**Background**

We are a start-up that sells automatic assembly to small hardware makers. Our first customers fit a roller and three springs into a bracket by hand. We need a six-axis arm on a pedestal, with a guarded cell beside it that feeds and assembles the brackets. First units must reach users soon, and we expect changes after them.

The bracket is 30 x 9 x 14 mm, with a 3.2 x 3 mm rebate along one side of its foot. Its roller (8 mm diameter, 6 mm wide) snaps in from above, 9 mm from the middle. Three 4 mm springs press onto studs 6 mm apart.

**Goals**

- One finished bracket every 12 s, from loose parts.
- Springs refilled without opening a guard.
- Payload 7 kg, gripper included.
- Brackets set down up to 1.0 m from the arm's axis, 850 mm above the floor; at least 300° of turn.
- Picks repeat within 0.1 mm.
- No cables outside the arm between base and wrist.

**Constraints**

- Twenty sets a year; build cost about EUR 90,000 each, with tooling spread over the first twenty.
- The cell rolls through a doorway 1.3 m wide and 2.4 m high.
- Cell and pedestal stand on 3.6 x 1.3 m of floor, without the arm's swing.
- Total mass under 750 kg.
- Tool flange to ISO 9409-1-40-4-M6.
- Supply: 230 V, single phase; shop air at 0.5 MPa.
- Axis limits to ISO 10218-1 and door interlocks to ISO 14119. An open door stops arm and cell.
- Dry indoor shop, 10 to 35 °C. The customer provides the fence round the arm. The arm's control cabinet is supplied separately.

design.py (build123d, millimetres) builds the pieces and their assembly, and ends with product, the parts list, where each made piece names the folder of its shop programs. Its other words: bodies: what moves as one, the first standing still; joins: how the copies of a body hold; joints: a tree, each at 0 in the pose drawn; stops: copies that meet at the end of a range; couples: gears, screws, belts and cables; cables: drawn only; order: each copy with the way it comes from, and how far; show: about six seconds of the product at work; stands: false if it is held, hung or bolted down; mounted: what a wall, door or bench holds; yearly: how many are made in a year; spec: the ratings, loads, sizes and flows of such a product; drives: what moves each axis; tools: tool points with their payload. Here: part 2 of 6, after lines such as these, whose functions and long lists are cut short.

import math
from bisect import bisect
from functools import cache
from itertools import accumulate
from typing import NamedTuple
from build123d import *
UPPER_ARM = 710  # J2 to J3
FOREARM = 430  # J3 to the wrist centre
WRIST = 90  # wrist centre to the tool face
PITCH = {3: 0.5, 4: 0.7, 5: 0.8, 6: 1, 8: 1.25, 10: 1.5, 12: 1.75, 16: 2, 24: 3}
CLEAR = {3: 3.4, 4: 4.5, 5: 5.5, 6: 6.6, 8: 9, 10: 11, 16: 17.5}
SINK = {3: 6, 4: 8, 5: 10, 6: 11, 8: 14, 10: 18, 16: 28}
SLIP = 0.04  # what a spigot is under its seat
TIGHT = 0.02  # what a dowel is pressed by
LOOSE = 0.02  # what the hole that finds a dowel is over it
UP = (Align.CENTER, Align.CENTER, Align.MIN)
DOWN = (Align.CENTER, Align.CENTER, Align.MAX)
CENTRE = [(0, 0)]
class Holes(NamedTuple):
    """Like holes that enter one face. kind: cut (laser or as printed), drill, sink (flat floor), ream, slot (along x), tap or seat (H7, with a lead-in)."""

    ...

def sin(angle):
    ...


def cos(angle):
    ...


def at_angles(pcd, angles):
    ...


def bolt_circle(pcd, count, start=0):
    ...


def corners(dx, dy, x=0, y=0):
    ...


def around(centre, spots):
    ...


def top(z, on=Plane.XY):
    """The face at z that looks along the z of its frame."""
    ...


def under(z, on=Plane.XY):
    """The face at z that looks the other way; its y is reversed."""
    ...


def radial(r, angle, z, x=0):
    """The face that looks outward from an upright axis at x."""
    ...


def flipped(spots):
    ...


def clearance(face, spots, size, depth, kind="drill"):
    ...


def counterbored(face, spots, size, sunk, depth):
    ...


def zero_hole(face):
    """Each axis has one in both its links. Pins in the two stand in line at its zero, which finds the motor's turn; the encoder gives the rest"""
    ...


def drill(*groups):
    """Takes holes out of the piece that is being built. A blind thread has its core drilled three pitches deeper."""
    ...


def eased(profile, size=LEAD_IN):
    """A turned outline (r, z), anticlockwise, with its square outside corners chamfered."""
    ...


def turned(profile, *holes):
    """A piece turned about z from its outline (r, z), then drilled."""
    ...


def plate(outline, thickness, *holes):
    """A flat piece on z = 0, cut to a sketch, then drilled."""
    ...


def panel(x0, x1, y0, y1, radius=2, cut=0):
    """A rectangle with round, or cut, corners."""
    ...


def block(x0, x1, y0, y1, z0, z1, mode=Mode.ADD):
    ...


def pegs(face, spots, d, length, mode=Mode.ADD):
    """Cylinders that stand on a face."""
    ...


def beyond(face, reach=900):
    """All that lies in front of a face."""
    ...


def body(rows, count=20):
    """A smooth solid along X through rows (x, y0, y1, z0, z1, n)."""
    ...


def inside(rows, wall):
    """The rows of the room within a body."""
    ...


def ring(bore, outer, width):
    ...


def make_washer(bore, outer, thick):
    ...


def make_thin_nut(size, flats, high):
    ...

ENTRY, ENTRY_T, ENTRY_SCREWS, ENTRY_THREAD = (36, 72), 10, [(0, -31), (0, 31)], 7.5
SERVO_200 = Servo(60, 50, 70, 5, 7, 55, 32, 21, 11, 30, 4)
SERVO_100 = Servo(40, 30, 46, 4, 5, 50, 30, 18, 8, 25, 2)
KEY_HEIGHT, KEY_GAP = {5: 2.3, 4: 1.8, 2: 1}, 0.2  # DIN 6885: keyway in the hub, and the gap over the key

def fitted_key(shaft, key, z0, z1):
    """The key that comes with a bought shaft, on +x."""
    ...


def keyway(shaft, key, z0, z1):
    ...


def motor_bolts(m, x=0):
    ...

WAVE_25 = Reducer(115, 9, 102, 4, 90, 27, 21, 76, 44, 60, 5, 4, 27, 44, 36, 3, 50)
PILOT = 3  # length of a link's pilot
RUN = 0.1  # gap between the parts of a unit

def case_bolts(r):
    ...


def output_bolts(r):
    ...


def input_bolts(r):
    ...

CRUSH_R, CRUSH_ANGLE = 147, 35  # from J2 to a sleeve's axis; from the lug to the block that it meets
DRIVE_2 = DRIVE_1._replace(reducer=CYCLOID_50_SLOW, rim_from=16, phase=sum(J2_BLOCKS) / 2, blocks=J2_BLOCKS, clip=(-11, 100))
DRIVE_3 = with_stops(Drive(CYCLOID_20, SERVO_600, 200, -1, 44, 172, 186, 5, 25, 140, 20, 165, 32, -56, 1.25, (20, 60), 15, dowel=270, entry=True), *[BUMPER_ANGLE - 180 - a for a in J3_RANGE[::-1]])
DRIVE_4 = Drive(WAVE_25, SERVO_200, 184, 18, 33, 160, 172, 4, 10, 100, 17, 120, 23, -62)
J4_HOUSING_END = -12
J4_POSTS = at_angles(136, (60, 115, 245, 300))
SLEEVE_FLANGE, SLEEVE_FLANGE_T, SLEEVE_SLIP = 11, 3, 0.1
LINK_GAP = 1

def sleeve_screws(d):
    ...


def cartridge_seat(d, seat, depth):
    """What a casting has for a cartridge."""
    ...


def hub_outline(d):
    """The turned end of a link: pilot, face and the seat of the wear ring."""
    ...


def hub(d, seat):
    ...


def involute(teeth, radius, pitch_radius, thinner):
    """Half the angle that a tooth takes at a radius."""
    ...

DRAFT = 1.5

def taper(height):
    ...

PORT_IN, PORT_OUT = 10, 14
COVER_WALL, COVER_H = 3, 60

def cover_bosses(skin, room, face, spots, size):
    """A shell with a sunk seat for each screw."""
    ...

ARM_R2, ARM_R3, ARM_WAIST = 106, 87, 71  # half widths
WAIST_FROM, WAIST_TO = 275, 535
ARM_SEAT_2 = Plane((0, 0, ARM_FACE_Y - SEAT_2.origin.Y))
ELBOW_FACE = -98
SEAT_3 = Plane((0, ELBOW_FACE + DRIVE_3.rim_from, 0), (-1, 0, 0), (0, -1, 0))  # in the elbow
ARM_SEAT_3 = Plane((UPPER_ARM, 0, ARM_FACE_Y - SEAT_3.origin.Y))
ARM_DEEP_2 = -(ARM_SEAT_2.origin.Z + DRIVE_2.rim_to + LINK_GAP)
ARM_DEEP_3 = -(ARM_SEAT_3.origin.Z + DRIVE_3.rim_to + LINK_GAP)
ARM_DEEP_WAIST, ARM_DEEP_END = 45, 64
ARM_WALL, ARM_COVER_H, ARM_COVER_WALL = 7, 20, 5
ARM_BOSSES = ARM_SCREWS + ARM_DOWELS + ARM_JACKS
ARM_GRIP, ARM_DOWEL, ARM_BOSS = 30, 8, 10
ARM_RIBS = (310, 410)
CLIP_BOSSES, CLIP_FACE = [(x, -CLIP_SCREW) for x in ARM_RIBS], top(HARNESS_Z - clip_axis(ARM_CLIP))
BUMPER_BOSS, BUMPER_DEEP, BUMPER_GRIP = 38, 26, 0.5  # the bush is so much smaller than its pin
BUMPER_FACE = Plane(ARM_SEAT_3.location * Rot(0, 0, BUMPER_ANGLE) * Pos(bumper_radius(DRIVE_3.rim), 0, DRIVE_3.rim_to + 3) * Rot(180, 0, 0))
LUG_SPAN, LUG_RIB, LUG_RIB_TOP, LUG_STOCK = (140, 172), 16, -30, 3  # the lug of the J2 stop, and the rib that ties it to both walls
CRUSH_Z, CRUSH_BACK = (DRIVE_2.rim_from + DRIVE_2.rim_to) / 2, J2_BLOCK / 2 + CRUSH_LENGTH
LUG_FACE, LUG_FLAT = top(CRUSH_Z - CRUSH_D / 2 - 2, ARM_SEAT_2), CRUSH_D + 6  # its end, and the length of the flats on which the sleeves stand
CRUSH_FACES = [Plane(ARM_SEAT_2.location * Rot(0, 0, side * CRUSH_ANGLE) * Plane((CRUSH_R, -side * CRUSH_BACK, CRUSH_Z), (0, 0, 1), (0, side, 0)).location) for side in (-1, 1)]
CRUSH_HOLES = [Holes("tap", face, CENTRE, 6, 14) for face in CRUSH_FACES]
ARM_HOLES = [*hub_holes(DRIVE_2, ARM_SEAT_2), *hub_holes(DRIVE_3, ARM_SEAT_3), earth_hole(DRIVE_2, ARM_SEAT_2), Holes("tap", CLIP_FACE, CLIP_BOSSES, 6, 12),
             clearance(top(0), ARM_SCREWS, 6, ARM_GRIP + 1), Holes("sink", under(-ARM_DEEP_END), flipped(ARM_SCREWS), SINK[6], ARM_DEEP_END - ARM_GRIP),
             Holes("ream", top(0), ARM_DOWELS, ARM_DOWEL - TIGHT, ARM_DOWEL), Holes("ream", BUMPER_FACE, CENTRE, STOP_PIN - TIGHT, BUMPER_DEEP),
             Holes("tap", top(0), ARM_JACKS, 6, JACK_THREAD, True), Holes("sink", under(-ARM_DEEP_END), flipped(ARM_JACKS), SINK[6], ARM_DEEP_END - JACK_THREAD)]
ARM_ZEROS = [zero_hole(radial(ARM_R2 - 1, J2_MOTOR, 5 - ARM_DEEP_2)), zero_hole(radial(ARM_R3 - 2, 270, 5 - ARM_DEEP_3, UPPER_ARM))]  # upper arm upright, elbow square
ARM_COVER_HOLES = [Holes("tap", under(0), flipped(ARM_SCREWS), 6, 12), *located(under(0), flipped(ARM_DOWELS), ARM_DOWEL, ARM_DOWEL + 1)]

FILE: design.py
def arm_outline(inset=0):
    """Two eyes joined to a straight waist by hollow arcs."""
    w = ARM_WAIST - inset
    with BuildSketch() as outline:
        with BuildLine():
            for side in (-1, 1):
                Line((WAIST_FROM, side * w), (WAIST_TO, side * w))
            for centre, r, waist, way in ((0, ARM_R2 - inset, WAIST_FROM, -1), (UPPER_ARM, ARM_R3 - inset, WAIST_TO, 1)):
                run = waist - centre
                hollow = (run**2 + w**2 - r**2) / (2 * (r - w))
                x, y = centre + run * r / (r + hollow), (w + hollow) * r / (r + hollow)
                ThreePointArc((x, y), (centre + way * r, 0), (x, -y))
                for side in (-1, 1):
                    TangentArc((waist, side * w), (x, side * y), tangent=(way, 0))
        make_face()
    return outline.sketch


def arm_side(lift=0, reach=5):
    """The channel's floor, seen from the side."""
    a, b, c = lift - ARM_DEEP_2, lift - ARM_DEEP_WAIST, lift - ARM_DEEP_END
    with BuildPart() as side:
        with BuildSketch(Plane.XZ):
            with BuildLine():
                Polyline((110, a), (-130, a), (-130, reach), (UPPER_ARM + 110, reach), (UPPER_ARM + 110, c), (680, c))
                TangentArc((WAIST_TO, b), (680, c), tangent=(1, 0))
                Line((WAIST_FROM, b), (WAIST_TO, b))
                TangentArc((WAIST_FROM, b), (110, a), tangent=(-1, 0))
            make_face()
        extrude(amount=130, both=True)
    return side.part


def arm_skin(stock=0):
    with BuildPart() as skin:
        extrude(top(stock) * arm_outline(-taper(stock)), ARM_DEEP_END + stock + 1, dir=(0, 0, -1), taper=DRAFT)
        add(arm_side(), mode=Mode.INTERSECT)
        r = ARM_R3 - taper(40) - 0.6
        with Locations((UPPER_ARM, 0, -40)):
            Cone(r - taper(ARM_DEEP_3 - 40), r, ARM_DEEP_3 - 40, align=DOWN)
        with BuildSketch(BUMPER_FACE):  # the bumper's boss, run out into the eye
            with Locations((-BUMPER_BOSS / 2, 0)):
                SlotCenterToCenter(BUMPER_BOSS, BUMPER_BOSS)
        extrude(amount=BUMPER_FACE.origin.Z + ARM_DEEP_WAIST - 2, taper=-DRAFT)
        with BuildSketch(LUG_FACE) as lug:
            flank = [(x, (x * sin(CRUSH_ANGLE) - CRUSH_BACK + LUG_STOCK) / cos(CRUSH_ANGLE)) for x in LUG_SPAN]
            Polygon(*flipped(flank), *flank[::-1], align=None)
            fillet(lug.vertices(), LUG_STOCK)
        extrude(amount=2 - ARM_DEEP_WAIST - LUG_FACE.origin.Z, taper=-DRAFT)
    return skin.part


def arm_room(stock=0):
    with BuildPart() as room:
        extrude(top(stock) * arm_outline(ARM_WALL - taper(stock)), ARM_DEEP_END + stock, dir=(0, 0, -1), taper=DRAFT)
        add(arm_side(ARM_WALL), mode=Mode.INTERSECT)
        for d, seat, r in ((DRIVE_2, ARM_SEAT_2, 90), (DRIVE_3, ARM_SEAT_3, 72)):  # the floor of each eye
            floor = seat.origin.Z + d.reducer.out_z + d.hub_t + 2
            if floor < -ARM_DEEP_END:
                with Locations((seat.origin.X, 0, floor)):
                    Cone(r, r + taper(40), 40, align=UP)
            else:
                with Locations((seat.origin.X, 0, floor)):
                    Cone(r + 4, r - 6, 6, align=DOWN, mode=Mode.SUBTRACT)
        for x, y in ARM_BOSSES:  # bosses, run out into the wall
            boss = Pos(x, y + math.copysign(ARM_BOSS, y), stock) * panel(-ARM_BOSS, ARM_BOSS, -2 * ARM_BOSS, 2 * ARM_BOSS, ARM_BOSS - 1)
            extrude(boss, ARM_DEEP_END, dir=(0, 0, -1), taper=-DRAFT, mode=Mode.SUBTRACT)
        rib = Pos(sum(LUG_SPAN) / 2, 0, -ARM_DEEP_END) * panel(-LUG_RIB / 2, LUG_RIB / 2, -ARM_R2, ARM_R2)
        extrude(rib, ARM_DEEP_END + LUG_RIB_TOP, taper=DRAFT, mode=Mode.SUBTRACT)
        for x in ARM_RIBS:
            extrude(top(-ARM_DEEP_WAIST) * panel(x - 3.5, x + 3.5, -80, 80), 20, taper=DRAFT, mode=Mode.SUBTRACT)
        with Locations(*[(x, y, -ARM_DEEP_WAIST) for x, y in CLIP_BOSSES]):
            Cone(8.5, 8.5 - taper(high := ARM_DEEP_WAIST + CLIP_FACE.origin.Z), high, align=UP, mode=Mode.SUBTRACT)
    return room.part


def make_upper_arm():
    with BuildPart() as arm:
        add([arm_skin(), hub(DRIVE_2, ARM_SEAT_2), hub(DRIVE_3, ARM_SEAT_3)])
        add(arm_room(), mode=Mode.SUBTRACT)
        for face in CRUSH_FACES:
            extrude(face * panel(-LUG_FLAT, LUG_FACE.origin.Z + LUG_FLAT - face.origin.Z, -LUG_FLAT, LUG_FLAT), 2 * LUG_STOCK, mode=Mode.SUBTRACT)
        drill(*ARM_HOLES, *ARM_ZEROS, *CRUSH_HOLES)
    return arm.part


def arm_lid(wall=0, stock=0):
    with BuildPart() as lid:
        extrude(top(-stock) * arm_outline(wall - taper(stock)), ARM_COVER_H - wall + stock, dir=(0, 0, 1), taper=DRAFT)
        fillet(lid.faces().sort_by(Axis.Z)[-1].edges(), ARM_COVER_H - 1 - wall)
        if wall:
            with Locations(*[(x, y, -stock) for x, y in ARM_BOSSES]):
                Cone(ARM_BOSS, ARM_BOSS + taper(ARM_COVER_H), ARM_COVER_H + stock, align=UP, mode=Mode.SUBTRACT)
    return lid.part


def make_upper_arm_cover():
    with BuildPart() as cover:
        add(arm_lid())
        add(arm_lid(ARM_COVER_WALL), mode=Mode.SUBTRACT)
        drill(*ARM_COVER_HOLES)
    return cover.part


# ================================================================ Elbow and forearm; x runs from J3 along J4, y is J3
ELBOW_FRONT, ELBOW_WALL = 180, 6
SEAT_4 = Plane((ELBOW_FRONT - DRIVE_4.rim_from, 0, 0), (0, 1, 0), (1, 0, 0))
ELBOW_ROWS = [(-232, -62, 62, -88, 48, 2.5), (-228, -73, 73, -99, 59, 2.5), (-219, -81, 82, -106, 67, 2.4), (-198, -87, 88, -109, 74, 2.3), (-130, -92, 98, -105, 86, 2.1), (-50, -94, 104, -99, 96, 2),
              (50, -94, 102, -97, 97, 2), (130, -94, 96, -95, 95, 2), (ELBOW_FRONT + 4, -94, 94, -94, 94, 2)]
ELBOW_BARREL = [(104, ELBOW_FACE), (104, -80), (99, -45), (84, 0)]  # radius and y round J3
ELBOW_SEAM = Plane(Vector(-0.6, 0.8, 0) * 22, (0.8, 0.6, 0), (-0.6, 0.8, 0))
ELBOW_SCREWS = [(-100, -69), (50, -75), (50, 75), (-100, 77)]
ELBOW_HOLES = [*cartridge_seat(DRIVE_3, SEAT_3, 57), *cartridge_seat(DRIVE_4, SEAT_4, 24), Holes("tap", ELBOW_SEAM, ELBOW_SCREWS, 4, 9)]


@cache
def elbow_body(wall=0):
    rows = inside(ELBOW_ROWS, wall) if wall else ELBOW_ROWS
    return body([(rows[0][0] + wall, *rows[0][1:]), *rows[2:]] if wall else rows, 26)


def elbow_barrel(stock=0):
    (r, y), *rest = ELBOW_BARREL
    return turned([(0, y - stock), (r, y - stock), *rest, (0, 0)]).moved(Plane((0, 0, 0), (0, 0, 1), (0, 1, 0)).location)


def elbow_room():
    with BuildPart() as room:
        add(elbow_body(ELBOW_WALL))
        add(beyond(top(DRIVE_4.rim_from - 18, SEAT_4)), mode=Mode.SUBTRACT)
        pegs(top(DRIVE_3.rim_from - 22, SEAT_3), CENTRE, 2 * ELBOW_BARREL[0][0] - 10, 30, Mode.SUBTRACT)
        pegs(under(6, ELBOW_SEAM), flipped(ELBOW_SCREWS), 20, 20, Mode.SUBTRACT)
    return room.part


def make_elbow():
    with BuildPart() as elbow:
        add([elbow_body(), elbow_barrel()])
        add(elbow_room(), mode=Mode.SUBTRACT)
        add([beyond(ELBOW_SEAM), beyond(top(DRIVE_4.rim_from, SEAT_4))], mode=Mode.SUBTRACT)
        drill(*ELBOW_HOLES)
    return elbow.part


def make_elbow_cover():
    with BuildPart() as cover:
        add(cover_bosses(elbow_body(), elbow_body(COVER_WALL), ELBOW_SEAM, ELBOW_SCREWS, 16))
        add(beyond(ELBOW_SEAM), mode=Mode.INTERSECT)
    return cover.part


# Toothed belts, HTD 5M
BELT_PITCH, BELT_W, BELT_LAND, BELT_BACK = 5, 9, 0.57, 1.2
GROOVE_W, GROOVE_DEPTH = 3.2, 2.2
PULLEY_TEETH, J4_TEETH, J4_BELT_TEETH = 20, 30, 43
PULLEY_HUB, PULLEY_FACE = 6, 10
PULLEY_MID = PULLEY_HUB + 1 + PULLEY_FACE / 2  # from the hub's end to the middle of the belt
J4_CENTRES = 44.3
J4_BELT_Z = -40
J4_PLATE_T = 5
J4_POST = J4_HOUSING_END - DRIVE_4.motor_z - J4_PLATE_T
J4_PULLEY_H = PULLEY_FACE + 4
J4_PULLEY_HOLES = [clearance(under(0), input_bolts(WAVE_25), 3, J4_PULLEY_H - 2)]
J4_PLATE_HOLES = [Holes("tap", top(J4_PLATE_T), motor_bolts(SERVO_200, J4_CENTRES), 5, J4_PLATE_T, True)]


def pitch_radius(teeth):
    return teeth * BELT_PITCH / (2 * math.pi)


def pulley_section(teeth):
    """A groove lies on +x."""
    tip = pitch_radius(teeth) - BELT_LAND
    with BuildSketch() as section:
        Circle(tip)
        with PolarLocations(tip - GROOVE_DEPTH + 3, teeth):
            SlotOverall(6, GROOVE_W, mode=Mode.SUBTRACT)
    return section.sketch


def pulley_holes(bore):
    return [Holes("tap", radial(11, 180, PULLEY_HUB / 2), CENTRE, 3, 11.3 - bore / 2, True)]


def make_pulley(m, flanged=True):
    """Bored and keyed for a servo's shaft. Each belt has one plain pulley, onto which it slides from the side."""
    with BuildPart() as pulley:
        Cylinder(11, PULLEY_HUB + 1, align=UP)
        if flanged:
            for z in (PULLEY_HUB, PULLEY_HUB + 1 + PULLEY_FACE):
                pegs(top(z), CENTRE, 35, 1)
        extrude(top(PULLEY_HUB + 1) * pulley_section(PULLEY_TEETH), PULLEY_FACE)
        Hole(m.shaft / 2 + 0.01)
        keyway(m.shaft, m.key, 0, m.reach)
        drill(*pulley_holes(m.shaft))
    return pulley.part


def j4_pulley_outline():
    tip, recess = pitch_radius(J4_TEETH) - BELT_LAND, WAVE_25.in_d / 2 + 0.01
    return [(WAVE_25.bore / 2, 0), (tip, 0), (tip, PULLEY_FACE), (25.5, PULLEY_FACE), (25.5, J4_PULLEY_H), (recess, J4_PULLEY_H), (recess, J4_PULLEY_H - 2), (WAVE_25.bore / 2, J4_PULLEY_H - 2)]


def make_j4_pulley():
    with BuildPart() as pulley:
        add(turned(j4_pulley_outline(), *J4_PULLEY_HOLES))
        Cylinder(30, PULLEY_FACE, align=UP, mode=Mode.SUBTRACT)
        extrude(pulley_section(J4_TEETH), PULLEY_FACE)
        Hole(WAVE_25.bore / 2)
        drill(*J4_PULLEY_HOLES)
    return pulley.part


def belt_path(n1, n2, centres):
    """Gives the point that lies s along the loop, clockwise from the top of the first pulley, and h outside the pitch line."""
    r1, r2 = pitch_radius(n1), pitch_radius(n2)
    a = math.asin((r1 - r2) / centres)
    run = centres * math.cos(a)

    def point(s, h):
        if s < run:
            return (r1 + h) * math.sin(a) + s * math.cos(a), (r1 + h) * math.cos(a) - s * math.sin(a)
        if (s := s - run) < r2 * (math.pi - 2 * a):
            t = math.pi / 2 - a - s / r2
            return centres + (r2 + h) * math.cos(t), (r2 + h) * math.sin(t)
        if (s := s - r2 * (math.pi - 2 * a)) < run:
            return centres + (r2 + h) * math.sin(a) - s * math.cos(a), -(r2 + h) * math.cos(a) - s * math.sin(a)
        t = a - math.pi / 2 - (s - run) / r1
        return (r1 + h) * math.cos(t), (r1 + h) * math.sin(t)

    return point, a, 2 * run + r1 * (math.pi + 2 * a) + r2 * (math.pi - 2 * a)


def groove_angles(n1, n2, centres):
    """How far each pulley is turned, so that its grooves take the belt's teeth."""
    point, a, length = belt_path(n1, n2, centres)
    teeth = round(length / BELT_PITCH)
    spots = [point((k + 0.5) * length / teeth, 0) for k in range(teeth)]
    (x1, y1), (x2, y2) = min(spots), max(spots)
    return math.degrees(math.atan2(y1, x1)), math.degrees(math.atan2(y2, x2 - centres))


def make_belt(n1, n2, centres):
    point, a, length = belt_path(n1, n2, centres)
    teeth = round(length / BELT_PITCH)
    tooth = [(-1.5, 0.03), (-0.8, -1.85), (0.8, -1.85), (1.5, 0.03)]
    inner = [point((k + 0.5) * length / teeth + u, h - BELT_LAND) for k in range(teeth) for u, h in tooth]
    r1, r2 = pitch_radius(n1) + BELT_BACK, pitch_radius(n2) + BELT_BACK
    p, q = (r1 * math.sin(a), r1 * math.cos(a)), (centres + r2 * math.sin(a), r2 * math.cos(a))
    with BuildPart() as belt:
        with BuildLine() as back:
            Line(p, q)
            ThreePointArc(q, (centres + r2, 0), (q[0], -q[1]))
            Line((q[0], -q[1]), (p[0], -p[1]))
            ThreePointArc((p[0], -p[1]), (-r1, 0), p)
        extrude(Face(back.wire(), [Wire.make_polygon(inner)]).moved(Pos(0, 0, -BELT_W / 2)), BELT_W, dir=(0, 0, 1))
    return belt.part


def make_j4_motor_plate():
    """Slides on its posts to tension the belt"""
    with BuildSketch() as outline:
        Circle(78.5)
        Circle(17, mode=Mode.SUBTRACT)
        with Locations((J4_CENTRES, 0)):
            Circle(SERVO_200.spigot / 2 + 0.1, mode=Mode.SUBTRACT)
        with Locations((18, 0)):
            Rectangle(16, 22, mode=Mode.SUBTRACT)
        with Locations(*J4_POSTS):
            SlotOverall(CLEAR[5] + 4, CLEAR[5], mode=Mode.SUBTRACT)
        with Locations((-46, 0)):
            Circle(22, mode=Mode.SUBTRACT)
    return plate(outline.sketch, J4_PLATE_T, *J4_PLATE_HOLES)


# The hollow shaft of J4 carries the forearm
SHAFT_FACE, SHAFT_R, SHAFT_SPIGOT = 46, 80, 96  # the face is at this height of the J4 reducer
ROOT = SEAT_4.origin.X + SHAFT_FACE
ROOT_SCREWS, ROOT_DOWEL = corners(44, 132), [(62, 0)]
ROOT_GRIP = 14
ROOT_POCKET = (110, 20, 4.5)  # for each screw's head and driver: long, wide, corner radius
ROOT_POCKET_FLOORS = (top(60), under(-60))
HOLLOW_SHAFT_HOLES = [*counterbored(top(SHAFT_FACE + PILOT), output_bolts(WAVE_25), 5, SHAFT_FACE + PILOT - WAVE_25.out_z - DRIVE_4.hub_t, SHAFT_FACE + PILOT - WAVE_25.out_z),
                      Holes("tap", top(SHAFT_FACE), ROOT_SCREWS, 6, SHAFT_FACE - DRIVE_4.rim_to - LINK_GAP, True), Holes("ream", under(WAVE_25.out_z), [(WAVE_25.out_pcd / 2, 0)], WAVE_25.dowel - TIGHT, WAVE_25.dowel),
                      Holes("tap", top(WAVE_25.out_z + DRIVE_4.hub_t), sleeve_screws(DRIVE_4), 3, 8), Holes("ream", top(SHAFT_FACE), ROOT_DOWEL, 5 - TIGHT, 5), Holes("tap", top(SHAFT_FACE + PILOT), ENTRY_SCREWS, 4, ENTRY_THREAD)]
SHAFT_ZERO = zero_hole(radial(SHAFT_R, 0, SHAFT_FACE - 6))


def hollow_shaft_outline():
    bore, collar, s = DRIVE_4.sleeve / 2 + 1, WAVE_25.out_z + DRIVE_4.hub_t, (SHAFT_SPIGOT - SLIP) / 2
    (_, end), *track = hub_outline(DRIVE_4)
    return eased([(bore, end), *track, (SHAFT_R, track[-1][1]), (SHAFT_R, SHAFT_FACE), (s, SHAFT_FACE), (s, SHAFT_FACE + PILOT), (bore + SLEEVE_FLANGE - 0.5, SHAFT_FACE + PILOT), (bore + SLEEVE_FLANGE - 0.5, collar), (bore, collar)])


def make_hollow_shaft():
    return turned(hollow_shaft_outline(), *HOLLOW_SHAFT_HOLES, SHAFT_ZERO)


# The fork
FORK_IN, FORK_OUT, FORK_FROM, THROAT = 42, 51, 246, 358
FORK_R = 53
FOREARM_ROWS = [(ROOT - 4, -80, 80, -80, 80, 2), (ROOT + 14, -81, 81, -79, 79, 2.1), (255, -85, 85, -70, 70, 3), (305, -89, 89, -61, 61, 4.2), (370, -89, 89, -55, 55, 5),
                *[(FOREARM + round(FORK_R * sin(a)), -89 + e, 89 - e, -round(FORK_R * cos(a)), round(FORK_R * cos(a)), 5) for a, e in ((0, 0), (22, 0), (42, 0), (58, 1), (70, 3), (80, 7))]]
FOREARM_ROOM = [(ROOT - 6, -43, 43, -43, 43, 2), (ROOT + 18, -43, 43, -47, 47, 2.3), (262, -43, 43, -54, 54, 4), (305, -43, 43, -53, 53, 5), (THROAT - 6, -43, 43, -49, 49, 5)]
MOTOR_5, MOTOR_6 = FOREARM - 150, FOREARM - 100
MOTOR_WINDOW = (257, THROAT - 6, 30)  # from, to, half height
BELT_Y = 71
SIDE_5 = Plane((FOREARM, FORK_OUT, 0), (-1, 0, 0), (0, 1, 0))  # the prongs' faces; x runs back from J5
SIDE_6 = Plane((FOREARM, -FORK_OUT, 0), (-1, 0, 0), (0, -1, 0))
PLATE_SCREWS = [(0, -37), (0, 37)]
MOTOR_PLATE_T = 4
BELT_COVER_SCREWS = [(x, side * y) for x, y in ((FOREARM - 257, 54), (62, 44)) for side in (-1, 1)]
TRUNNION_BEARING = (50, 65, 7)
TOOL_AIR_FACE = Plane((322, 0, 57))
TOOL_AIR = [(0, -12), (0, 12)]


class FlatReducer(NamedTuple):
    """A flat strain wave unit with a solid input shaft; it lies as a Reducer does."""

    flange: float
    flange_t: float
    pcd: float
    screw: int
    body: float
    depth: float
    out_z: float
    out_d: float
    pilot: float
    out_pcd: float
    out_angles: tuple
    dowel_angle: float  # the output's screws and dowel have the size of the flange's screws
    shaft_end: float
    ratio: int
    out_flange: float = 0  # if the output is wider than the case's bore

    @property
    def out_bolts(self):
        return at_angles(self.out_pcd, self.out_angles)

    @property
    def out_dowel(self):
        return at_angles(self.out_pcd, [self.dowel_angle])


WAVE_20 = FlatReducer(90, 7, 80, 4, 68, 5, 18, 56, 20, 44, (30, 150, 210, 270, 330), 90, -25, 80)
WAVE_17 = FlatReducer(79, 7, 70, 3, 58, 16, 16, 46, 20, 57, (30, 90, 150, 210, 270, 330), 0, -53, 50, 63)
SHAFT, KEY, KEY_LENGTH = SERVO_100.shaft, SERVO_100.key, 10  # of the wrist's pulleys and gears
FAR_SEAT = Holes("seat", SIDE_6, CENTRE, TRUNNION_BEARING[1] + LOOSE, FORK_OUT - FORK_IN, True)  # the bearing floats in it; the reducer alone locates the wrist along J5
FORK_ZERO = zero_hole(Plane((FOREARM, -(FORK_IN + FORK_OUT) / 2, -FORK_R), (1, 0, 0), (0, 0, -1)))
FOREARM_HOLES = [Holes("seat", under(SHAFT_FACE, SEAT_4), CENTRE, SHAFT_SPIGOT, PILOT + 1), clearance(under(SHAFT_FACE, SEAT_4), ROOT_SCREWS, 6, ROOT_GRIP), Holes("ream", under(SHAFT_FACE, SEAT_4), ROOT_DOWEL, 5 + LOOSE, 8),
                 Holes("seat", SIDE_5, CENTRE, WAVE_20.body, FORK_OUT - FORK_IN, True), Holes("tap", SIDE_5, case_bolts(WAVE_20), 4, FORK_OUT - FORK_IN, True),
                 FAR_SEAT, Holes("sink", top(5, TOOL_AIR_FACE), TOOL_AIR, 16, 5), Holes("tap", TOOL_AIR_FACE, TOOL_AIR, 10, PORT_IN + 1, True),
                 *[Holes("tap", side, around((FOREARM - x, 0), PLATE_SCREWS) + BELT_COVER_SCREWS, 4, 8) for side, x in ((SIDE_5, MOTOR_5), (SIDE_6, MOTOR_6))]]
MOTOR_PLATE_HOLES = [Holes("tap", top(MOTOR_PLATE_T), motor_bolts(SERVO_100), 4, MOTOR_PLATE_T, True)]


@cache
def forearm_body(wall=0):
    if not wall:
        return body(FOREARM_ROWS, 34)
    return body([(min(x, FOREARM + (x - FOREARM) * (1 - wall / FORK_R)), y0 + wall, y1 - wall, *(z * (1 - wall / max(z1, FORK_R)) for z in (z0, z1)), n) for x, y0, y1, z0, z1, n in FOREARM_ROWS], 34)

def forearm_room():
    """Motor room, motor windows and the gap of the fork."""
    start, end, high = MOTOR_WINDOW
    with BuildPart() as room:
        add(body(FOREARM_ROOM, 16))
        extrude(top(-PORT_IN, TOOL_AIR_FACE) * panel(-10, 10, -22, 22, 9), PORT_IN, mode=Mode.SUBTRACT)  # boss of the air ports
        extrude(Plane.XZ * panel(start, end - 1, -high, high, 4), 100, both=True)
        extrude(top(-100) * panel(THROAT, FOREARM + 120, -FORK_IN, FORK_IN, 4), 200)
    return room.part


def root_pockets():
    long, wide, radius = ROOT_POCKET
    return [panel(ROOT + ROOT_GRIP, ROOT + ROOT_GRIP + long, y - wide / 2, y + wide / 2, radius) for y, _ in ROOT_SCREWS[:2]]


def make_forearm():
    with BuildPart() as forearm:
        add(forearm_body())
        add([forearm_room(), beyond(under(SHAFT_FACE, SEAT_4))], mode=Mode.SUBTRACT)
        for side in (SIDE_5, SIDE_6):
            extrude(side * panel(-100, FOREARM - FORK_FROM, -100, 100), 60, mode=Mode.SUBTRACT)
        for floor in ROOT_POCKET_FLOORS:
            for pocket in root_pockets():
                extrude(floor * pocket, 30, mode=Mode.SUBTRACT)
        drill(*FOREARM_HOLES, FORK_ZERO)
    return forearm.part


def make_belt_cover():
    """Fits either prong."""
    with BuildPart() as room:
        add(forearm_body(2.5))
        add(beyond(Plane((FORK_FROM + 3, 0, 0), z_dir=(-1, 0, 0))), mode=Mode.SUBTRACT)
    with BuildPart() as cover:
        add(cover_bosses(forearm_body(), room.part, SIDE_5, BELT_COVER_SCREWS, 13))
        extrude(SIDE_5 * panel(-100, FOREARM - FORK_FROM - 0.5, -100, 100), 60, mode=Mode.INTERSECT)
    return cover.part


def make_motor_plate():
    with BuildSketch() as outline:
        RectangleRounded(44, 86, 4)
        Circle(SERVO_100.spigot / 2 + 0.1, mode=Mode.SUBTRACT)
        with Locations(*PLATE_SCREWS):
            SlotOverall(CLEAR[4] + 4, CLEAR[4], mode=Mode.SUBTRACT)
    return plate(outline.sketch, MOTOR_PLATE_T, *MOTOR_PLATE_HOLES)


def flat_output_holes(r):
    return [Holes("tap", top(r.out_z), r.out_bolts, r.screw, r.screw + 5, True), Holes("ream", top(r.out_z), r.out_dowel, r.screw + LOOSE, 6)]


def make_flat_case(r):
    b, out, bore = (r.body - SLIP) / 2, r.out_d / 2 + RUN, SHAFT / 2 + 0.05
    collar = [(out, r.flange_t)] if r.out_flange else [(b, r.flange_t), (b, r.out_z - 1), (out, r.out_z - 1)]
    outline = [(bore, -r.depth), (b, -r.depth), (b, 0), (r.flange / 2, 0), (r.flange / 2, r.flange_t), *collar, (out, 4), (bore, 4)]
    return turned(eased(outline, 0.5), clearance(top(r.flange_t), case_bolts(r), r.screw, r.flange_t))


def make_flat_output(r):
    z, a, b = r.out_z, r.out_d / 2, r.out_flange / 2
    rim = [(a, r.flange_t + 1), (b, r.flange_t + 1), (b, z)] if b else [(a, z)]
    return turned(eased([(0, 4 + RUN), (a, 4 + RUN), *rim, (r.pilot / 2, z), (r.pilot / 2, z - PILOT - 0.5), (0, z - PILOT - 0.5)], 0.5), *flat_output_holes(r))


def make_flat_input(r):
    with BuildPart() as shaft:
        pegs(top(r.shaft_end), CENTRE, SHAFT, 4 - r.shaft_end)
        fitted_key(SHAFT, KEY, r.shaft_end + 1, r.shaft_end + 1 + KEY_LENGTH)
    return shaft.part


# ================================================================ Wrist; its origin is the wrist centre, z is J6 and y is J5
WRIST_HALF, WRIST_R = 40, 32
NOSE_FROM, NOSE_TO, NOSE_R = 46, 62, 39.5
SEAT_5 = Plane((0, WRIST_HALF + WAVE_20.out_z, 0), (1, 0, 0), (0, -1, 0))
SEAT_6 = top(NOSE_TO)
TRUNNION_FACE = Plane((0, -WRIST_HALF, 0), (1, 0, 0), (0, -1, 0))
TRUNNION_SCREWS = at_angles(40, (0, 180, 240, 300))
GEAR_ROOM = 28
WRIST_GRIP = 12
WRIST_HOLES = [Holes("seat", TRUNNION_FACE, CENTRE, GEAR_ROOM, WRIST_HALF + 13), Holes("tap", TRUNNION_FACE, TRUNNION_SCREWS, 4, 12),
               clearance(under(WAVE_20.out_z, SEAT_5), flipped(WAVE_20.out_bolts), 4, WRIST_GRIP), Holes("sink", TRUNNION_FACE, WAVE_20.out_bolts, SINK[4], 2 * WRIST_HALF - WRIST_GRIP),
               Holes("seat", SEAT_6, CENTRE, WAVE_17.body, WAVE_17.depth + 0.5), Holes("sink", SEAT_6, CENTRE, 23, NOSE_TO, True), Holes("tap", SEAT_6, case_bolts(WAVE_17), 3, 7),
               Holes("ream", under(WAVE_20.out_z, SEAT_5), flipped(WAVE_20.out_dowel), 4 - TIGHT, 4)]
WRIST_ZEROS = [zero_hole(Plane((WRIST_R, 5 - WRIST_HALF, 0), (0, 0, 1), (1, 0, 0))), zero_hole(radial(NOSE_R, 180, NOSE_TO - 5))]  # J5 straight, and J6


def wrist_outline():
    with BuildSketch() as outline:
        with BuildLine():
            n = NOSE_R + 1.5
            FilletPolyline((WRIST_R, 0), (WRIST_R, NOSE_FROM - 2), (n + 4, NOSE_FROM - 2), radius=10.5)
            Polyline((n + 4, NOSE_FROM - 2), (n + 4, NOSE_TO), (0, NOSE_TO))
            RadiusArc((0, -WRIST_R), (WRIST_R, 0), -WRIST_R)
            mirror(about=Plane.YZ)
        make_face()
    return outline.sketch


def make_wrist_body():
    p = (WAVE_20.pilot - SLIP) / 2
    with BuildPart() as wrist:
        extrude(Plane.XZ * wrist_outline(), WRIST_HALF, both=True)
        add(turned([(NOSE_R, 32), (80, 32), (80, NOSE_TO), (NOSE_R, NOSE_TO)]), mode=Mode.SUBTRACT)
        add(turned([(0, -PILOT), (p - 0.5, -PILOT), (p, 0.5 - PILOT), (p, 0), (0, 0)]).moved(top(WAVE_20.out_z, SEAT_5).location))
        drill(*WRIST_HOLES, *WRIST_ZEROS)
    return wrist.part


SHAFT_BEARING, SMALL_TIGHT = (8, 16, 5), 0.01  # 688; a tighter seat would take up its play, so its rings also get retaining compound
MITRE_TEETH, MITRE_MOUNT, MITRE_HUB = 20, 22, 16  # module 1; apex to the end of the hub
TRUNNION_H = FORK_OUT - WRIST_HALF + 3
TRUNNION_HOLES = [clearance(top(TRUNNION_H), TRUNNION_SCREWS, 4, TRUNNION_H)]


def make_shaft_bearing_ring(outer):
    bore, outside, width = SHAFT_BEARING
    return ring(10.8, outside, width) if outer else ring(bore, 10.6, width)


RACE_BALL, RACE_BALLS, RACE_SHOULDER = 3.75, 28, 2.5
RACE_MIDDLE = (sum(TRUNNION_BEARING[:2]) / 4, 0, TRUNNION_BEARING[2] / 2)


def make_race(outer):
    """A ring of the trunnion bearing, with the groove for its balls."""
    bore, outside, width = TRUNNION_BEARING
    pitch, gap = 2 * RACE_MIDDLE[0], 0.6 * RACE_BALL
    with BuildPart() as race:
        add(ring(pitch + gap, outside, width) if outer else ring(bore, pitch - gap, width))
        with Locations((0, 0, width / 2)):
            Torus(pitch / 2, 0.52 * RACE_BALL, mode=Mode.SUBTRACT)
    return race.part


def make_race_balls():
    r, _, z = RACE_MIDDLE
    with BuildPart() as balls:
        add(turned([(r - 0.65, z - 0.75), (r + 0.65, z - 0.75), (r + 0.65, z + 2.25), (r - 0.65, z + 2.25)]))  # the cage
        with Locations((0, 0, z)):
            with PolarLocations(r, RACE_BALLS):
                Sphere(RACE_BALL / 2)
    return balls.part


def trunnion_outline(stock=0):
    """z = 0 lies on the wrist body; a bearing of the cross shaft sits in each end. stock: left for grinding the seat."""
    seat, pilot, end, (_, outer, wide) = (TRUNNION_BEARING[0] + SMALL_TIGHT) / 2 + stock, (GEAR_ROOM - SLIP) / 2, MITRE_MOUNT - WRIST_HALF, SHAFT_BEARING
    collar, lip, a = FORK_OUT - WRIST_HALF, TRUNNION_BEARING[0] / 2 + RACE_SHOULDER, (outer - SMALL_TIGHT) / 2
    return eased([(a, end), (pilot, end), (pilot, 0), (seat, 0), (seat, collar), (lip, collar), (lip, TRUNNION_H), (a, TRUNNION_H), (a, TRUNNION_H - wide), (a - 1, TRUNNION_H - wide), (a - 1, end + wide), (a, end + wide)], 0.4)


def spacer_outline():
    bore, _, wide = TRUNNION_BEARING
    inner, outer, long = bore / 2 + 0.05, bore / 2 + RACE_SHOULDER, FORK_OUT - WRIST_HALF - wide - 0.05
    return eased([(inner, 0), (outer, 0), (outer, long), (inner, long)], 0.3)


def make_trunnion_spacer():
    """Keeps the bearing's inner ring against the collar"""
    return turned(spacer_outline())


def make_trunnion():
    return turned(trunnion_outline(), *TRUNNION_HOLES)


CROSS_FROM, CROSS_TO = 10, BELT_Y + 6  # along J5, from the wrist centre
CROSS_COLLAR = (WRIST_HALF + TRUNNION_H, BELT_Y - PULLEY_MID)
CROSS_KEYS = [radial(SHAFT / 2 + KEY_HEIGHT[KEY] - KEY_GAP - KEY, 0, z) for z in (MITRE_MOUNT - 0.5 - KEY_LENGTH / 2, BELT_Y - 2)]  # the floors of its keyways


def cross_shaft_outline():
    r, (a, b) = SHAFT / 2, CROSS_COLLAR
    return eased([(0, CROSS_FROM), (r, CROSS_FROM), (r, a), (r + 1.2, a), (r + 1.2, b), (r, b), (r, CROSS_TO), (0, CROSS_TO)], 0.4)


def make_cross_shaft():
    with BuildPart() as shaft:
        add(turned(cross_shaft_outline()))
        with BuildSketch(*CROSS_KEYS):
            SlotOverall(KEY_LENGTH, KEY)
        extrude(amount=KEY, mode=Mode.SUBTRACT)
    return shaft.part


def mitre_holes():
    return [Holes("tap", radial(MITRE_HUB / 2, 180, MITRE_MOUNT - 4), CENTRE, 3, (MITRE_HUB - SHAFT) / 2 + 0.3, True)]


def make_mitre_gear():
    """The apex of the pitch cone is the origin; a gap between two teeth lies on +x."""
    pitch, slant, inner = MITRE_TEETH / 2, MITRE_TEETH / 2 / sin(45), 0.7
    cone = lambda h, u=0, f=1: Vector(pitch + h * sin(45), u, pitch - h * sin(45)) * f
    flank = [(h, (slant + h) * (math.pi / (2 * slant) - involute(2 * slant, slant + h, slant, 0.15))) for h in (-1.25, -0.4, 0.4, 1.3)]
    gap = [*[(h, -u) for h, u in flank], *flank[::-1]]
    cutter = Solid.make_loft([Wire.make_polygon([cone(h, u, f) for h, u in gap]) for f in (0.6, 1.1)], ruled=True)
    rz = lambda v: (v.X, v.Z)
    with BuildPart() as gear:
        add(turned([(SHAFT / 2 + 0.01, cone(-2, 0, inner).Z), rz(cone(-2, 0, inner)), rz(cone(1, 0, inner)), rz(cone(1)), (MITRE_HUB / 2, 2 * pitch - MITRE_HUB / 2), (MITRE_HUB / 2, MITRE_MOUNT - 0.5), (5.2, MITRE_MOUNT - 0.5), (5.2, MITRE_MOUNT), (SHAFT / 2 + 0.01, MITRE_MOUNT)], *mitre_holes()))
        add([cutter.rotate(Axis.Z, 360 * k / MITRE_TEETH) for k in range(MITRE_TEETH)], mode=Mode.SUBTRACT)
        keyway(SHAFT, KEY, 0, MITRE_MOUNT)
    return gear.part


# Tool flange to ISO 9409-1-40-4-M6; z = 0 is its face
FLANGE_T = WRIST - NOSE_TO - WAVE_17.out_z
TOOL_BOLTS, TOOL_DOWEL, TOOL_RECESS = bolt_circle(40, 4, 45), [(20, 0)], 25
FLANGE_COLLAR = 5  # behind the standard's 50 mm; it is screwed and dowelled to the reducer
COLLAR_FACE = top(FLANGE_COLLAR - FLANGE_T)
FLANGE_HOLES = [Holes("tap", top(0), TOOL_BOLTS, 6, FLANGE_T, True), Holes("ream", top(0), TOOL_DOWEL, 6, 6),
                clearance(under(-FLANGE_T), WAVE_17.out_bolts, 3, FLANGE_COLLAR), Holes("ream", under(-FLANGE_T), WAVE_17.out_dowel, 3 - TIGHT, FLANGE_COLLAR, True)]
FLANGE_ZERO = zero_hole(radial(25, 180, -3.5))


def flange_outline():
    p, collar, step = (WAVE_17.pilot - SLIP) / 2, WAVE_17.out_flange / 2, COLLAR_FACE.origin.Z
    return eased([(0, -FLANGE_T - PILOT), (p, -FLANGE_T - PILOT), (p, -FLANGE_T), (collar, -FLANGE_T), (collar, step), (25, step), (25, 0), (TOOL_RECESS / 2, 0), (TOOL_RECESS / 2, -6), (0, -6)], 0.3)


def make_tool_flange():
    return turned(flange_outline(), *FLANGE_HOLES, FLANGE_ZERO)


HOLDER_T, HOLDER_FACE = 3, top(WAVE_17.flange_t, SEAT_6)
HOLDER_SCREWS, HOLDER_PORTS = case_bolts(WAVE_17)[1:3], [(10, 102), (-10, 102)]
HOLDER_HOLES = [clearance(top(HOLDER_T), HOLDER_SCREWS, 3, HOLDER_T), Holes("cut", top(HOLDER_T), HOLDER_PORTS, 10.5, HOLDER_T, True)]


def make_tube_holder():
    """Carries the gripper's two unions out past the belt cover, so that their tubes bend about J5 itself; its neck clears the fork"""
    y = HOLDER_PORTS[0][1]
    side = [(20, 25), (20, 37), (7, 41), (7, y - 10), (20, y - 10), (20, y + 10)]
    with BuildSketch() as outline:
        Polygon(*side, *[(-u, v) for u, v in side[::-1]], align=None)
        Circle(WAVE_17.out_flange / 2 + 0.6, mode=Mode.SUBTRACT)
        fillet(outline.vertices(), 1.5)
    return plate(outline.sketch, HOLDER_T, *HOLDER_HOLES)


# Pick-up tool: adapter seat and plate, parallel gripper of bore 16, two fingers
ADAPTER_T, ADAPTER_FLOOR, ADAPTER_PLATE_T = 120, 8, 8
ADAPTER_SCREWS, GRIPPER_SCREWS = [(0, -31), (0, 31)], [(0, -11), (0, 11)]
ADAPTER_DOWELS, GRIPPER_DOWELS = [(-9, -30), (9, 30)], [(-7, 0), (7, 0)]
ADAPTER_HOLES = [clearance(under(0), TOOL_BOLTS, 6, ADAPTER_FLOOR), Holes("ream", under(0), TOOL_DOWEL, 6 + LOOSE, ADAPTER_FLOOR, True), Holes("tap", top(ADAPTER_T), ADAPTER_SCREWS, 5, 12), Holes("ream", top(ADAPTER_T), ADAPTER_DOWELS, 3 - TIGHT, 5)]
ADAPTER_PLATE_HOLES = [clearance(top(ADAPTER_PLATE_T), ADAPTER_SCREWS, 5, ADAPTER_PLATE_T), *counterbored(under(0), GRIPPER_SCREWS, 4, 4.5, ADAPTER_PLATE_T),
                       Holes("ream", top(ADAPTER_PLATE_T), ADAPTER_DOWELS, 3 + LOOSE, ADAPTER_PLATE_T, True), Holes("ream", top(ADAPTER_PLATE_T), GRIPPER_DOWELS, 3 - TIGHT, 5)]
GRIPPER = (24, 38, 48)
GRIPPER_SIDE, GRIPPER_PORTS = Plane((-GRIPPER[0] / 2, 0, 0), (0, -1, 0), (-1, 0, 0)), [(0, 14), (0, 32)]
GRIPPER_HOLES = [Holes("tap", under(0), GRIPPER_SCREWS, 4, 9, True), Holes("ream", under(0), GRIPPER_DOWELS, 3 + LOOSE, 6)]
JAW_OPEN, JAW_STROKE, JAW_T, JAW_H = 7.5, 3, 5, 15  # inner face of a jaw from the middle
JAW_SCREWS = [(0, -3.5), (0, 3.5)]
JAW_FACE = Plane((0, JAW_OPEN + JAW_T, GRIPPER[2] + JAW_H / 2), (-1, 0, 0), (0, 1, 0))
JAW_HOLES = [Holes("tap", JAW_FACE, JAW_SCREWS, 3, JAW_T, True)]
FINGER_T, FINGER_W = 4, 10
FINGER_SIDE = [(0, -7), (FINGER_T, -7), (FINGER_T, 22), (-2, 34), (-6, 34), (-6, 20), (0, 14)]  # out from the jaw's face, along the jaw
FINGER_FACE = Plane((FINGER_T, 0, FINGER_W / 2), (0, 0, -1), (1, 0, 0))
FINGER_HOLES = [clearance(FINGER_FACE, JAW_SCREWS, 3, FINGER_T)]


def adapter_outline():
    p = (TOOL_RECESS - SLIP) / 2
    return eased([(0, -4), (p, -4), (p, 0), (36, 0), (36, ADAPTER_T), (26, ADAPTER_T), (26, ADAPTER_FLOOR), (0, ADAPTER_FLOOR)], 0.5)


def make_adapter_seat():
    return turned(adapter_outline(), *ADAPTER_HOLES)


def make_adapter_plate():
    return plate(panel(-13, 13, -39, 39, 5), ADAPTER_PLATE_T, *ADAPTER_PLATE_HOLES)


def make_gripper_body():
    x, y, z = GRIPPER
    with BuildPart() as gripper:
        extrude(panel(-x / 2, x / 2, -y / 2, y / 2), z)
        block(-5.05, 5.05, -JAW_OPEN - JAW_T, JAW_OPEN + JAW_T, z - 6.05, z - 2, Mode.SUBTRACT)  # guide of the jaws
        block(-4.05, 4.05, -JAW_OPEN - JAW_T, JAW_OPEN + JAW_T, z - 3, z, Mode.SUBTRACT)
        block(-5.05, 5.05, JAW_STROKE - JAW_OPEN, JAW_OPEN - JAW_STROKE, z - 6.05, z)
        pegs(GRIPPER_SIDE, GRIPPER_PORTS, 9, 10)
        drill(*GRIPPER_HOLES)
    return gripper.part


def make_gripper_jaw():
    z = GRIPPER[2]
    with BuildPart() as jaw:
        block(-5, 5, JAW_OPEN, JAW_OPEN + JAW_T, z - 6, z - 2.05)
        block(-4, 4, JAW_OPEN, JAW_OPEN + JAW_T, z - 3, z + JAW_H)
        drill(*JAW_HOLES)
    return jaw.part


def make_finger():
    with BuildSketch() as side:
        Polygon(*FINGER_SIDE, align=None)
        fillet(side.vertices().filter_by(lambda v: abs(v.X) < 0.1 and v.Y > 0), 4)
    return plate(side.sketch, FINGER_W, *FINGER_HOLES)


# ================================================================ Frame of the cell
PROFILE = 60
HALF = PROFILE / 2
SLOT_W, SLOT_LIP, SLOT_ROOM, SLOT_DEPTH = 8.2, 3, 16.5, 12  # slot 8
WEB = 2.5
REAR_X, WALL_X, FRONT_X, SIDE_Y = -2720, -1080, -735, 525  # centre lines
BOTTOM_Z, LEDGE_Z, DECK_Z, TABLE_Z, ROOF_Z, PORTAL_Z = 160, 295, 490, 840, 1435, 2100
MIDDLE_X = (REAR_X + WALL_X) / 2
STUD_X = (-2255, -1670)  # short posts between the blue panels
BEAM_Y = 250
PORTAL_Y, SHELF_Y, SHELF_X = (-205, 150), (-243, 150), -775
DECK_T, TABLE_T, SHELF_T, ROOF_T = 10, 12, 8, 5
DECK_TOP, TABLE_TOP, ROOF_TOP = DECK_Z + HALF + DECK_T, TABLE_Z + HALF + TABLE_T, ROOF_Z + HALF + ROOF_T
STAND, STAND_H, STAND_T = 350, 275, 10
END_THREAD = 24  # M8, in the core of a member's end
JOINT_PLATE = (40, 16, 4)  # long, wide, thick: it lies in the slot and spreads a joint's 16 kN over the lips
JOINT_SEAT = HALF - SLOT_LIP - JOINT_PLATE[2]  # from the centre line to the head of a joint's screw
UNDER_SLOT = HALF - SLOT_DEPTH - WEB
SIDES = {"+x": (1, 0, 0), "-x": (-1, 0, 0), "+y": (0, 1, 0), "-y": (0, -1, 0)}


class Member(NamedTuple):
    """A length of profile along z. joints: (z, side) at which another member's end is screwed on. ends: how many are tapped, from z = 0."""

    length: float
    joints: list = []
    ends: int = 2


def between(a, b):
    return abs(b - a) - PROFILE


def both(*stations):
    return [(z, side) for z in stations for side in ("+x", "+y")]


SPAN_X, SPAN_Y, POST_FROM = between(REAR_X, WALL_X), between(-SIDE_Y, SIDE_Y), BOTTOM_Z + HALF
POST_JOINTS = both(DECK_Z - POST_FROM, ROOF_Z - POST_FROM)
CROSS_X = (REAR_X, *STUD_X, WALL_X, FRONT_X)
BOTTOM_RAIL = Member(FRONT_X - REAR_X + PROFILE, both(*[x - REAR_X + HALF for x in CROSS_X]), 0)
REAR_POST = Member(ROOF_Z - BOTTOM_Z, POST_JOINTS, 1)
NEAR_POST = Member(REAR_POST.length, [*POST_JOINTS, (TABLE_Z - POST_FROM, "-y")], 1)
FAR_POST = Member(REAR_POST.length, [*POST_JOINTS, (TABLE_Z - POST_FROM, "-x")], 1)
CROSS_RAIL = Member(SPAN_Y)
CENTRE_RAIL = Member(SPAN_Y, [(SPAN_Y / 2, "+x")])
DECK_END_RAIL = Member(SPAN_Y, [(SPAN_Y / 2, "+x"), (SPAN_Y / 2 - BEAM_Y, "+y"), (SPAN_Y / 2 + BEAM_Y, "+y")])
DECK_SIDE_RAIL = Member(SPAN_X, [(SPAN_X / 2, "+x"), *[(x - REAR_X - HALF, "-x") for x in STUD_X]])
DECK_BEAM = Member(SPAN_X)
ROOF_RAIL = Member(SPAN_X, both(SPAN_X / 2))
PORTAL_RAIL = Member(SPAN_Y, [*[(SPAN_Y / 2 + y, "+x") for y in PORTAL_Y], *[(SPAN_Y / 2 + y, "+y") for y in SHELF_Y]])
SIDE_STUD = Member(between(BOTTOM_Z, DECK_Z), [(LEDGE_Z - POST_FROM, "+x")])
FRONT_STUD = Member(SIDE_STUD.length)
LEDGE = Member(between(*STUD_X))
MULLION = Member(between(DECK_Z, ROOF_Z))
TABLE_LEG = Member(TABLE_Z - BOTTOM_Z, both(TABLE_Z - POST_FROM), 1)
CENTRE_LEG = Member(between(BOTTOM_Z, TABLE_Z))
TABLE_RAIL = Member(between(WALL_X, FRONT_X))
PORTAL_POST = Member(between(ROOF_Z, PORTAL_Z))
PORTAL_BEAM = Member(PORTAL_Y[1] - PORTAL_Y[0] + PROFILE, [(HALF, "+x"), (PORTAL_Y[1] - PORTAL_Y[0] + HALF, "+x")], 0)
SHELF_BEAM = Member(SHELF_X - WALL_X, [(SHELF_X - WALL_X - HALF, "+x")], 1)
SHELF_POST = Member(ROOF_Z - HALF - TABLE_TOP)
STAND_BRACE = 125  # a second rail on two sides, under the top
STAND_LEG = Member(STAND_H, both(HALF, STAND_BRACE), 1)  # z = 0 is its top; all four are drilled alike
STAND_RAIL = Member(STAND - 2 * PROFILE)


def quarters(points):
    """A quarter of a square section, and its three turned copies."""
    return [[(x * cos(a) - y * sin(a), x * sin(a) + y * cos(a)) for x, y in points] for a in (0, 90, 180, 270)]


def slotted(half, *slot):
    """A square section with a T-slot in each side; slot: (depth, half width) from the mouth to the floor."""
    flank = [(half, half - 1), *[(half - depth, w) for depth, w in slot]]
    return [p for quarter in quarters([*[(x, -y) for x, y in flank], *flank[::-1]]) for p in quarter]


PROFILE_OUTLINE = slotted(HALF, (0, SLOT_W / 2), (SLOT_LIP, SLOT_W / 2), (SLOT_LIP, SLOT_ROOM / 2), (SLOT_DEPTH, SLOT_ROOM / 2))
PROFILE_VOIDS = quarters([(HALF - WEB, HALF - WEB), (SLOT_ROOM / 2 + WEB, HALF - WEB), (SLOT_ROOM / 2 + WEB, UNDER_SLOT), (1.5, UNDER_SLOT), (1.5, 8), (8, 1.5), (UNDER_SLOT, 1.5), (UNDER_SLOT, SLOT_ROOM / 2 + WEB), (HALF - WEB, SLOT_ROOM / 2 + WEB)])


def joint_face(z, side, half=HALF):
    """The face from which a joint's screw is put in."""
    return Plane(Vector(0, 0, z) - Vector(SIDES[side]) * half, (0, 0, 1), -Vector(SIDES[side]))


def member_holes(m):
    joints = [h for z, side in m.joints for h in counterbored(joint_face(z, side), CENTRE, 8, HALF + JOINT_SEAT, PROFILE)]
    return [*joints, *[Holes("tap", face, CENTRE, 8, END_THREAD, True) for face in (under(0), top(m.length))[: m.ends]]]


def make_member(m):
    with BuildPart() as member:
        with BuildSketch():
            Polygon(*PROFILE_OUTLINE, align=None)
            for void in PROFILE_VOIDS:
                Polygon(*void, align=None, mode=Mode.SUBTRACT)
            Circle((8 - PITCH[8]) / 2, mode=Mode.SUBTRACT)
        extrude(amount=m.length)
        drill(*member_holes(m))
    return member.part


def make_hammer_nut(size):
    """z = 0 is the face of the profile, x runs along its slot."""
    wide, long, lip, thick = (7.8, 15.6, SLOT_LIP, 5) if size == 6 else (4.9, 9, DOOR_LIP, 2.5)
    with BuildPart() as nut:
        with BuildSketch(top(-lip)):
            Circle(long / 2)
            Rectangle(wide, long + 1, mode=Mode.INTERSECT)
        extrude(amount=-thick)
        Hole(size / 2)
    return nut.part


def make_joint_plate():
    long, wide, thick = JOINT_PLATE
    return plate(panel(-long / 2, long / 2, -wide / 2, wide / 2), thick, clearance(top(thick), CENTRE, 8, thick))


EARTH_PLATE_T = 3


def make_earth_plate():
    """Gives a lug a full seat; its teeth, which bite through the coat, are not drawn"""
    return plate(panel(-12, 12, -12, 12), EARTH_PLATE_T, clearance(top(EARTH_PLATE_T), CENTRE, 6, EARTH_PLATE_T))


FLANGE_NUT_H = 12


def make_flange_nut():
    """DIN 6923 M12."""
    with BuildPart() as nut:
        add([make_thin_nut(12, 18, FLANGE_NUT_H), make_washer(12, 26, 1.8)])
    return nut.part


def make_stud(length):
    with BuildPart() as stud:
        Cylinder(6, length, align=DOWN)
    return stud.part


def make_corner_bracket():
    """Stands on z = 0 against x = 0."""
    with BuildPart() as bracket:
        with BuildSketch(Plane.XZ):
            Polygon((0, 0), (50, 0), (50, 5), (5, 50), (0, 50), align=None)
        extrude(amount=18, both=True)
        block(5, 60, -14, 14, 5, 60, Mode.SUBTRACT)
        drill(clearance(top(5), [(BRACKET_HOLE, 0)], 6, 5), clearance(BRACKET_BACK, CENTRE, 6, 5))
    return bracket.part


BRACKET_HOLE = 32
BRACKET_BACK = Plane((5, 0, BRACKET_HOLE), (0, 0, 1), (1, 0, 0))

# Castors
CASTOR_X, CASTOR_Y, CASTOR_T, CASTOR_IN = (-2655, -1775), 420, 12, 85  # under the bottom rails; under the front rail
CASTOR_H, CASTOR_STEM = BOTTOM_Z - HALF - CASTOR_T, 55
CASTOR_SCREWS = [(-45, 0), (45, 0)]
CASTOR_HOLES = [clearance(top(CASTOR_T), CASTOR_SCREWS, 6, CASTOR_T), Holes("tap", top(CASTOR_T), [(0, CASTOR_IN)], 12, CASTOR_T, True)]


def make_castor_plate():
    return plate(panel(-95, 95, -HALF, 160, 5), CASTOR_T, *CASTOR_HOLES)


def make_castor():
    """With its levelling foot screwed down."""
    with BuildPart() as castor:
        add(turned([(0, 0), (40, 0), (40, 14), (16, 20), (16, 26), (44, 30), (56, 70), (56, CASTOR_H - 14), (45, CASTOR_H - 6), (45, CASTOR_H), (6, CASTOR_H), (6, CASTOR_H + CASTOR_STEM), (0, CASTOR_H + CASTOR_STEM)]))
        with Locations((0, 58, 42)):
            Cylinder(34, 28, rotation=(0, 90, 0))
    return castor.part


# Panels stand in the slots of the frame; their origin is the middle of the opening
PANEL_T, PANEL_IN = 2, SLOT_DEPTH - 0.3
LIP_SQUEEZE, PANEL_SQUEEZE = 0.4, 1  # of the two faces of a gasket
WALL_HOLE, WALL_GLAND = (60, 845), (25, 10)  # y and z at which the table's cables pass; thread of their gland and its length
WALL_SLOT = (-380, 470, 895, 960)  # y from and to, z from and to: the tracks pass here
WALL_NOTCH = (364, 404, 940, 980)  # over the rollers' track
OPENINGS = {"rear side": (between(REAR_X, STUD_X[0]), SIDE_STUD.length), "under ledge": (LEDGE.length, between(BOTTOM_Z, LEDGE_Z)), "over ledge": (LEDGE.length, between(LEDGE_Z, DECK_Z)),
            "front side": (between(STUD_X[1], WALL_X), SIDE_STUD.length), "front": (between(0, SIDE_Y), SIDE_STUD.length),
            "side wall": (between(REAR_X, MIDDLE_X), MULLION.length), "back wall": (between(0, SIDE_Y), MULLION.length), "front wall": (SPAN_Y, MULLION.length)}


def cross_of(wide, high, side, below, above):
    """An opening with a tongue on each side."""
    with BuildSketch() as outline:
        Rectangle(wide + 2 * side, high)
        with Locations((0, (above - below) / 2)):
            Rectangle(wide, high + below + above)
    return outline.sketch


def panel_outline(opening):
    outline = cross_of(*OPENINGS[opening], PANEL_IN, SLOT_DEPTH, PANEL_IN)
    if opening == "front wall":
        for y0, y1, z0, z1 in (WALL_SLOT, WALL_NOTCH):
            outline -= panel(y0, y1, z0 - (DECK_Z + ROOF_Z) / 2, z1 - (DECK_Z + ROOF_Z) / 2, 5)
        outline -= Pos(WALL_HOLE[0], WALL_HOLE[1] - (DECK_Z + ROOF_Z) / 2) * Circle(WALL_GLAND[0] / 2 + 0.25)
    return outline


def make_panel(opening):
    return plate(panel_outline(opening), PANEL_T)


BACK_SCREWS = [(x, side * (DECK_Z - BOTTOM_Z) / 2) for x in (-400, 0, 400) for side in (-1, 1)]


def make_back_panel():
    """Screwed onto the frame from outside; behind it is the door of the control box"""
    wide, high = SPAN_Y / 2 + 20, BACK_SCREWS[1][1] + 12
    return plate(panel(-wide, wide, -high, high, 5), PANEL_T, clearance(top(PANEL_T), BACK_SCREWS, 6, PANEL_T, "cut"))


def make_wall_gland():
    """Grips two cables and two tubes; the panel's outer face is z = 0."""
    size, length = WALL_GLAND
    with BuildPart() as gland:
        add(make_thin_nut(size, 33, 6))
        add(turned([(8.5, -length), (size / 2, -length), (size / 2, 0), (15, 0), (15, 22), (11, 28), (8.5, 28)]))
    return gland.part


def make_gasket(opening):
    """Wedges a panel against the outer lip of its slots"""
    wide, high = OPENINGS[opening]
    return plate(cross_of(wide, high, *[SLOT_DEPTH] * 3) - panel(2 - wide / 2, wide / 2 - 2, 2 - high / 2, high / 2 - 2), SLOT_W - PANEL_T + LIP_SQUEEZE + PANEL_SQUEEZE)


# Doors; the origin is on the hinge side, in the outer face, at half height
DOOR_PROFILE, DOOR_SLOT, DOOR_LIP, DOOR_DEPTH, DOOR_GAP = 20, 5.2, 1.5, 6, 2
DOOR_W, DOOR_H = OPENINGS["side wall"][0] - 2 * DOOR_GAP, MULLION.length - 2 * DOOR_GAP
DOOR_OUTLINE = slotted(DOOR_PROFILE / 2, (0, DOOR_SLOT / 2), (DOOR_LIP, DOOR_SLOT / 2), (DOOR_LIP, 4.7), (DOOR_LIP + 2.6, 4.7), (DOOR_DEPTH, 2.8))
STILE_GRIP = 8
STILE_HOLES = [h for z in (DOOR_PROFILE / 2, DOOR_H - DOOR_PROFILE / 2) for h in counterbored(joint_face(z, "+x", DOOR_PROFILE / 2), CENTRE, 5, DOOR_PROFILE - STILE_GRIP, DOOR_PROFILE)]
DOOR_RAIL = DOOR_W - 2 * DOOR_PROFILE
DOOR_RAIL_HOLES = [Holes("tap", face, CENTRE, 5, 16, True) for face in (under(0), top(DOOR_RAIL))]
PANE_T, PANE_IN = 5, 5.5
HINGE_Z, HINGE_T, HINGE_H = 260, 10, 60
HINGE_SCREWS = (-HALF - DOOR_GAP / 2, DOOR_PROFILE / 2 + DOOR_GAP / 2)
HANDLE_SCREWS = [(-50, 0), (50, 0)]
STRIKE_T, STRIKE_SCREWS = 2, [(0, -30), (0, 30)]
# Under the catch a coded switch on the mullion reads an actuator on the stile across a gap; neither is a stop (ISO 14119, type 4)
INTERLOCK_DROP, INTERLOCK, INTERLOCK_FOOT, INTERLOCK_GAP, INTERLOCK_SCREWS = 150, (44, 21, 25), 4, 3, [(-38, 0), (38, 0)]
ACTUATOR_T, ACTUATOR_SUNK, ACTUATOR_SCREWS = 8, 4, [(0, -13), (0, 13)]
INTERLOCK_FACE = DOOR_PROFILE + ACTUATOR_T + INTERLOCK_GAP - HALF  # behind the mullion's slot


def door_bar(length, holes):
    with BuildPart() as bar:
        with BuildSketch():
            Polygon(*DOOR_OUTLINE, align=None)
            Circle((5 - PITCH[5]) / 2, mode=Mode.SUBTRACT)
        extrude(amount=length)
        drill(*holes)
    return bar.part


def make_door_stile():
    return door_bar(DOOR_H, STILE_HOLES)


def make_door_rail():
    return door_bar(DOOR_RAIL, DOOR_RAIL_HOLES)


def make_door_pane():
    w, h = DOOR_RAIL / 2 + PANE_IN, DOOR_H / 2 - DOOR_PROFILE + PANE_IN
    return plate(panel(-w, w, -h, h, 6), PANE_T)
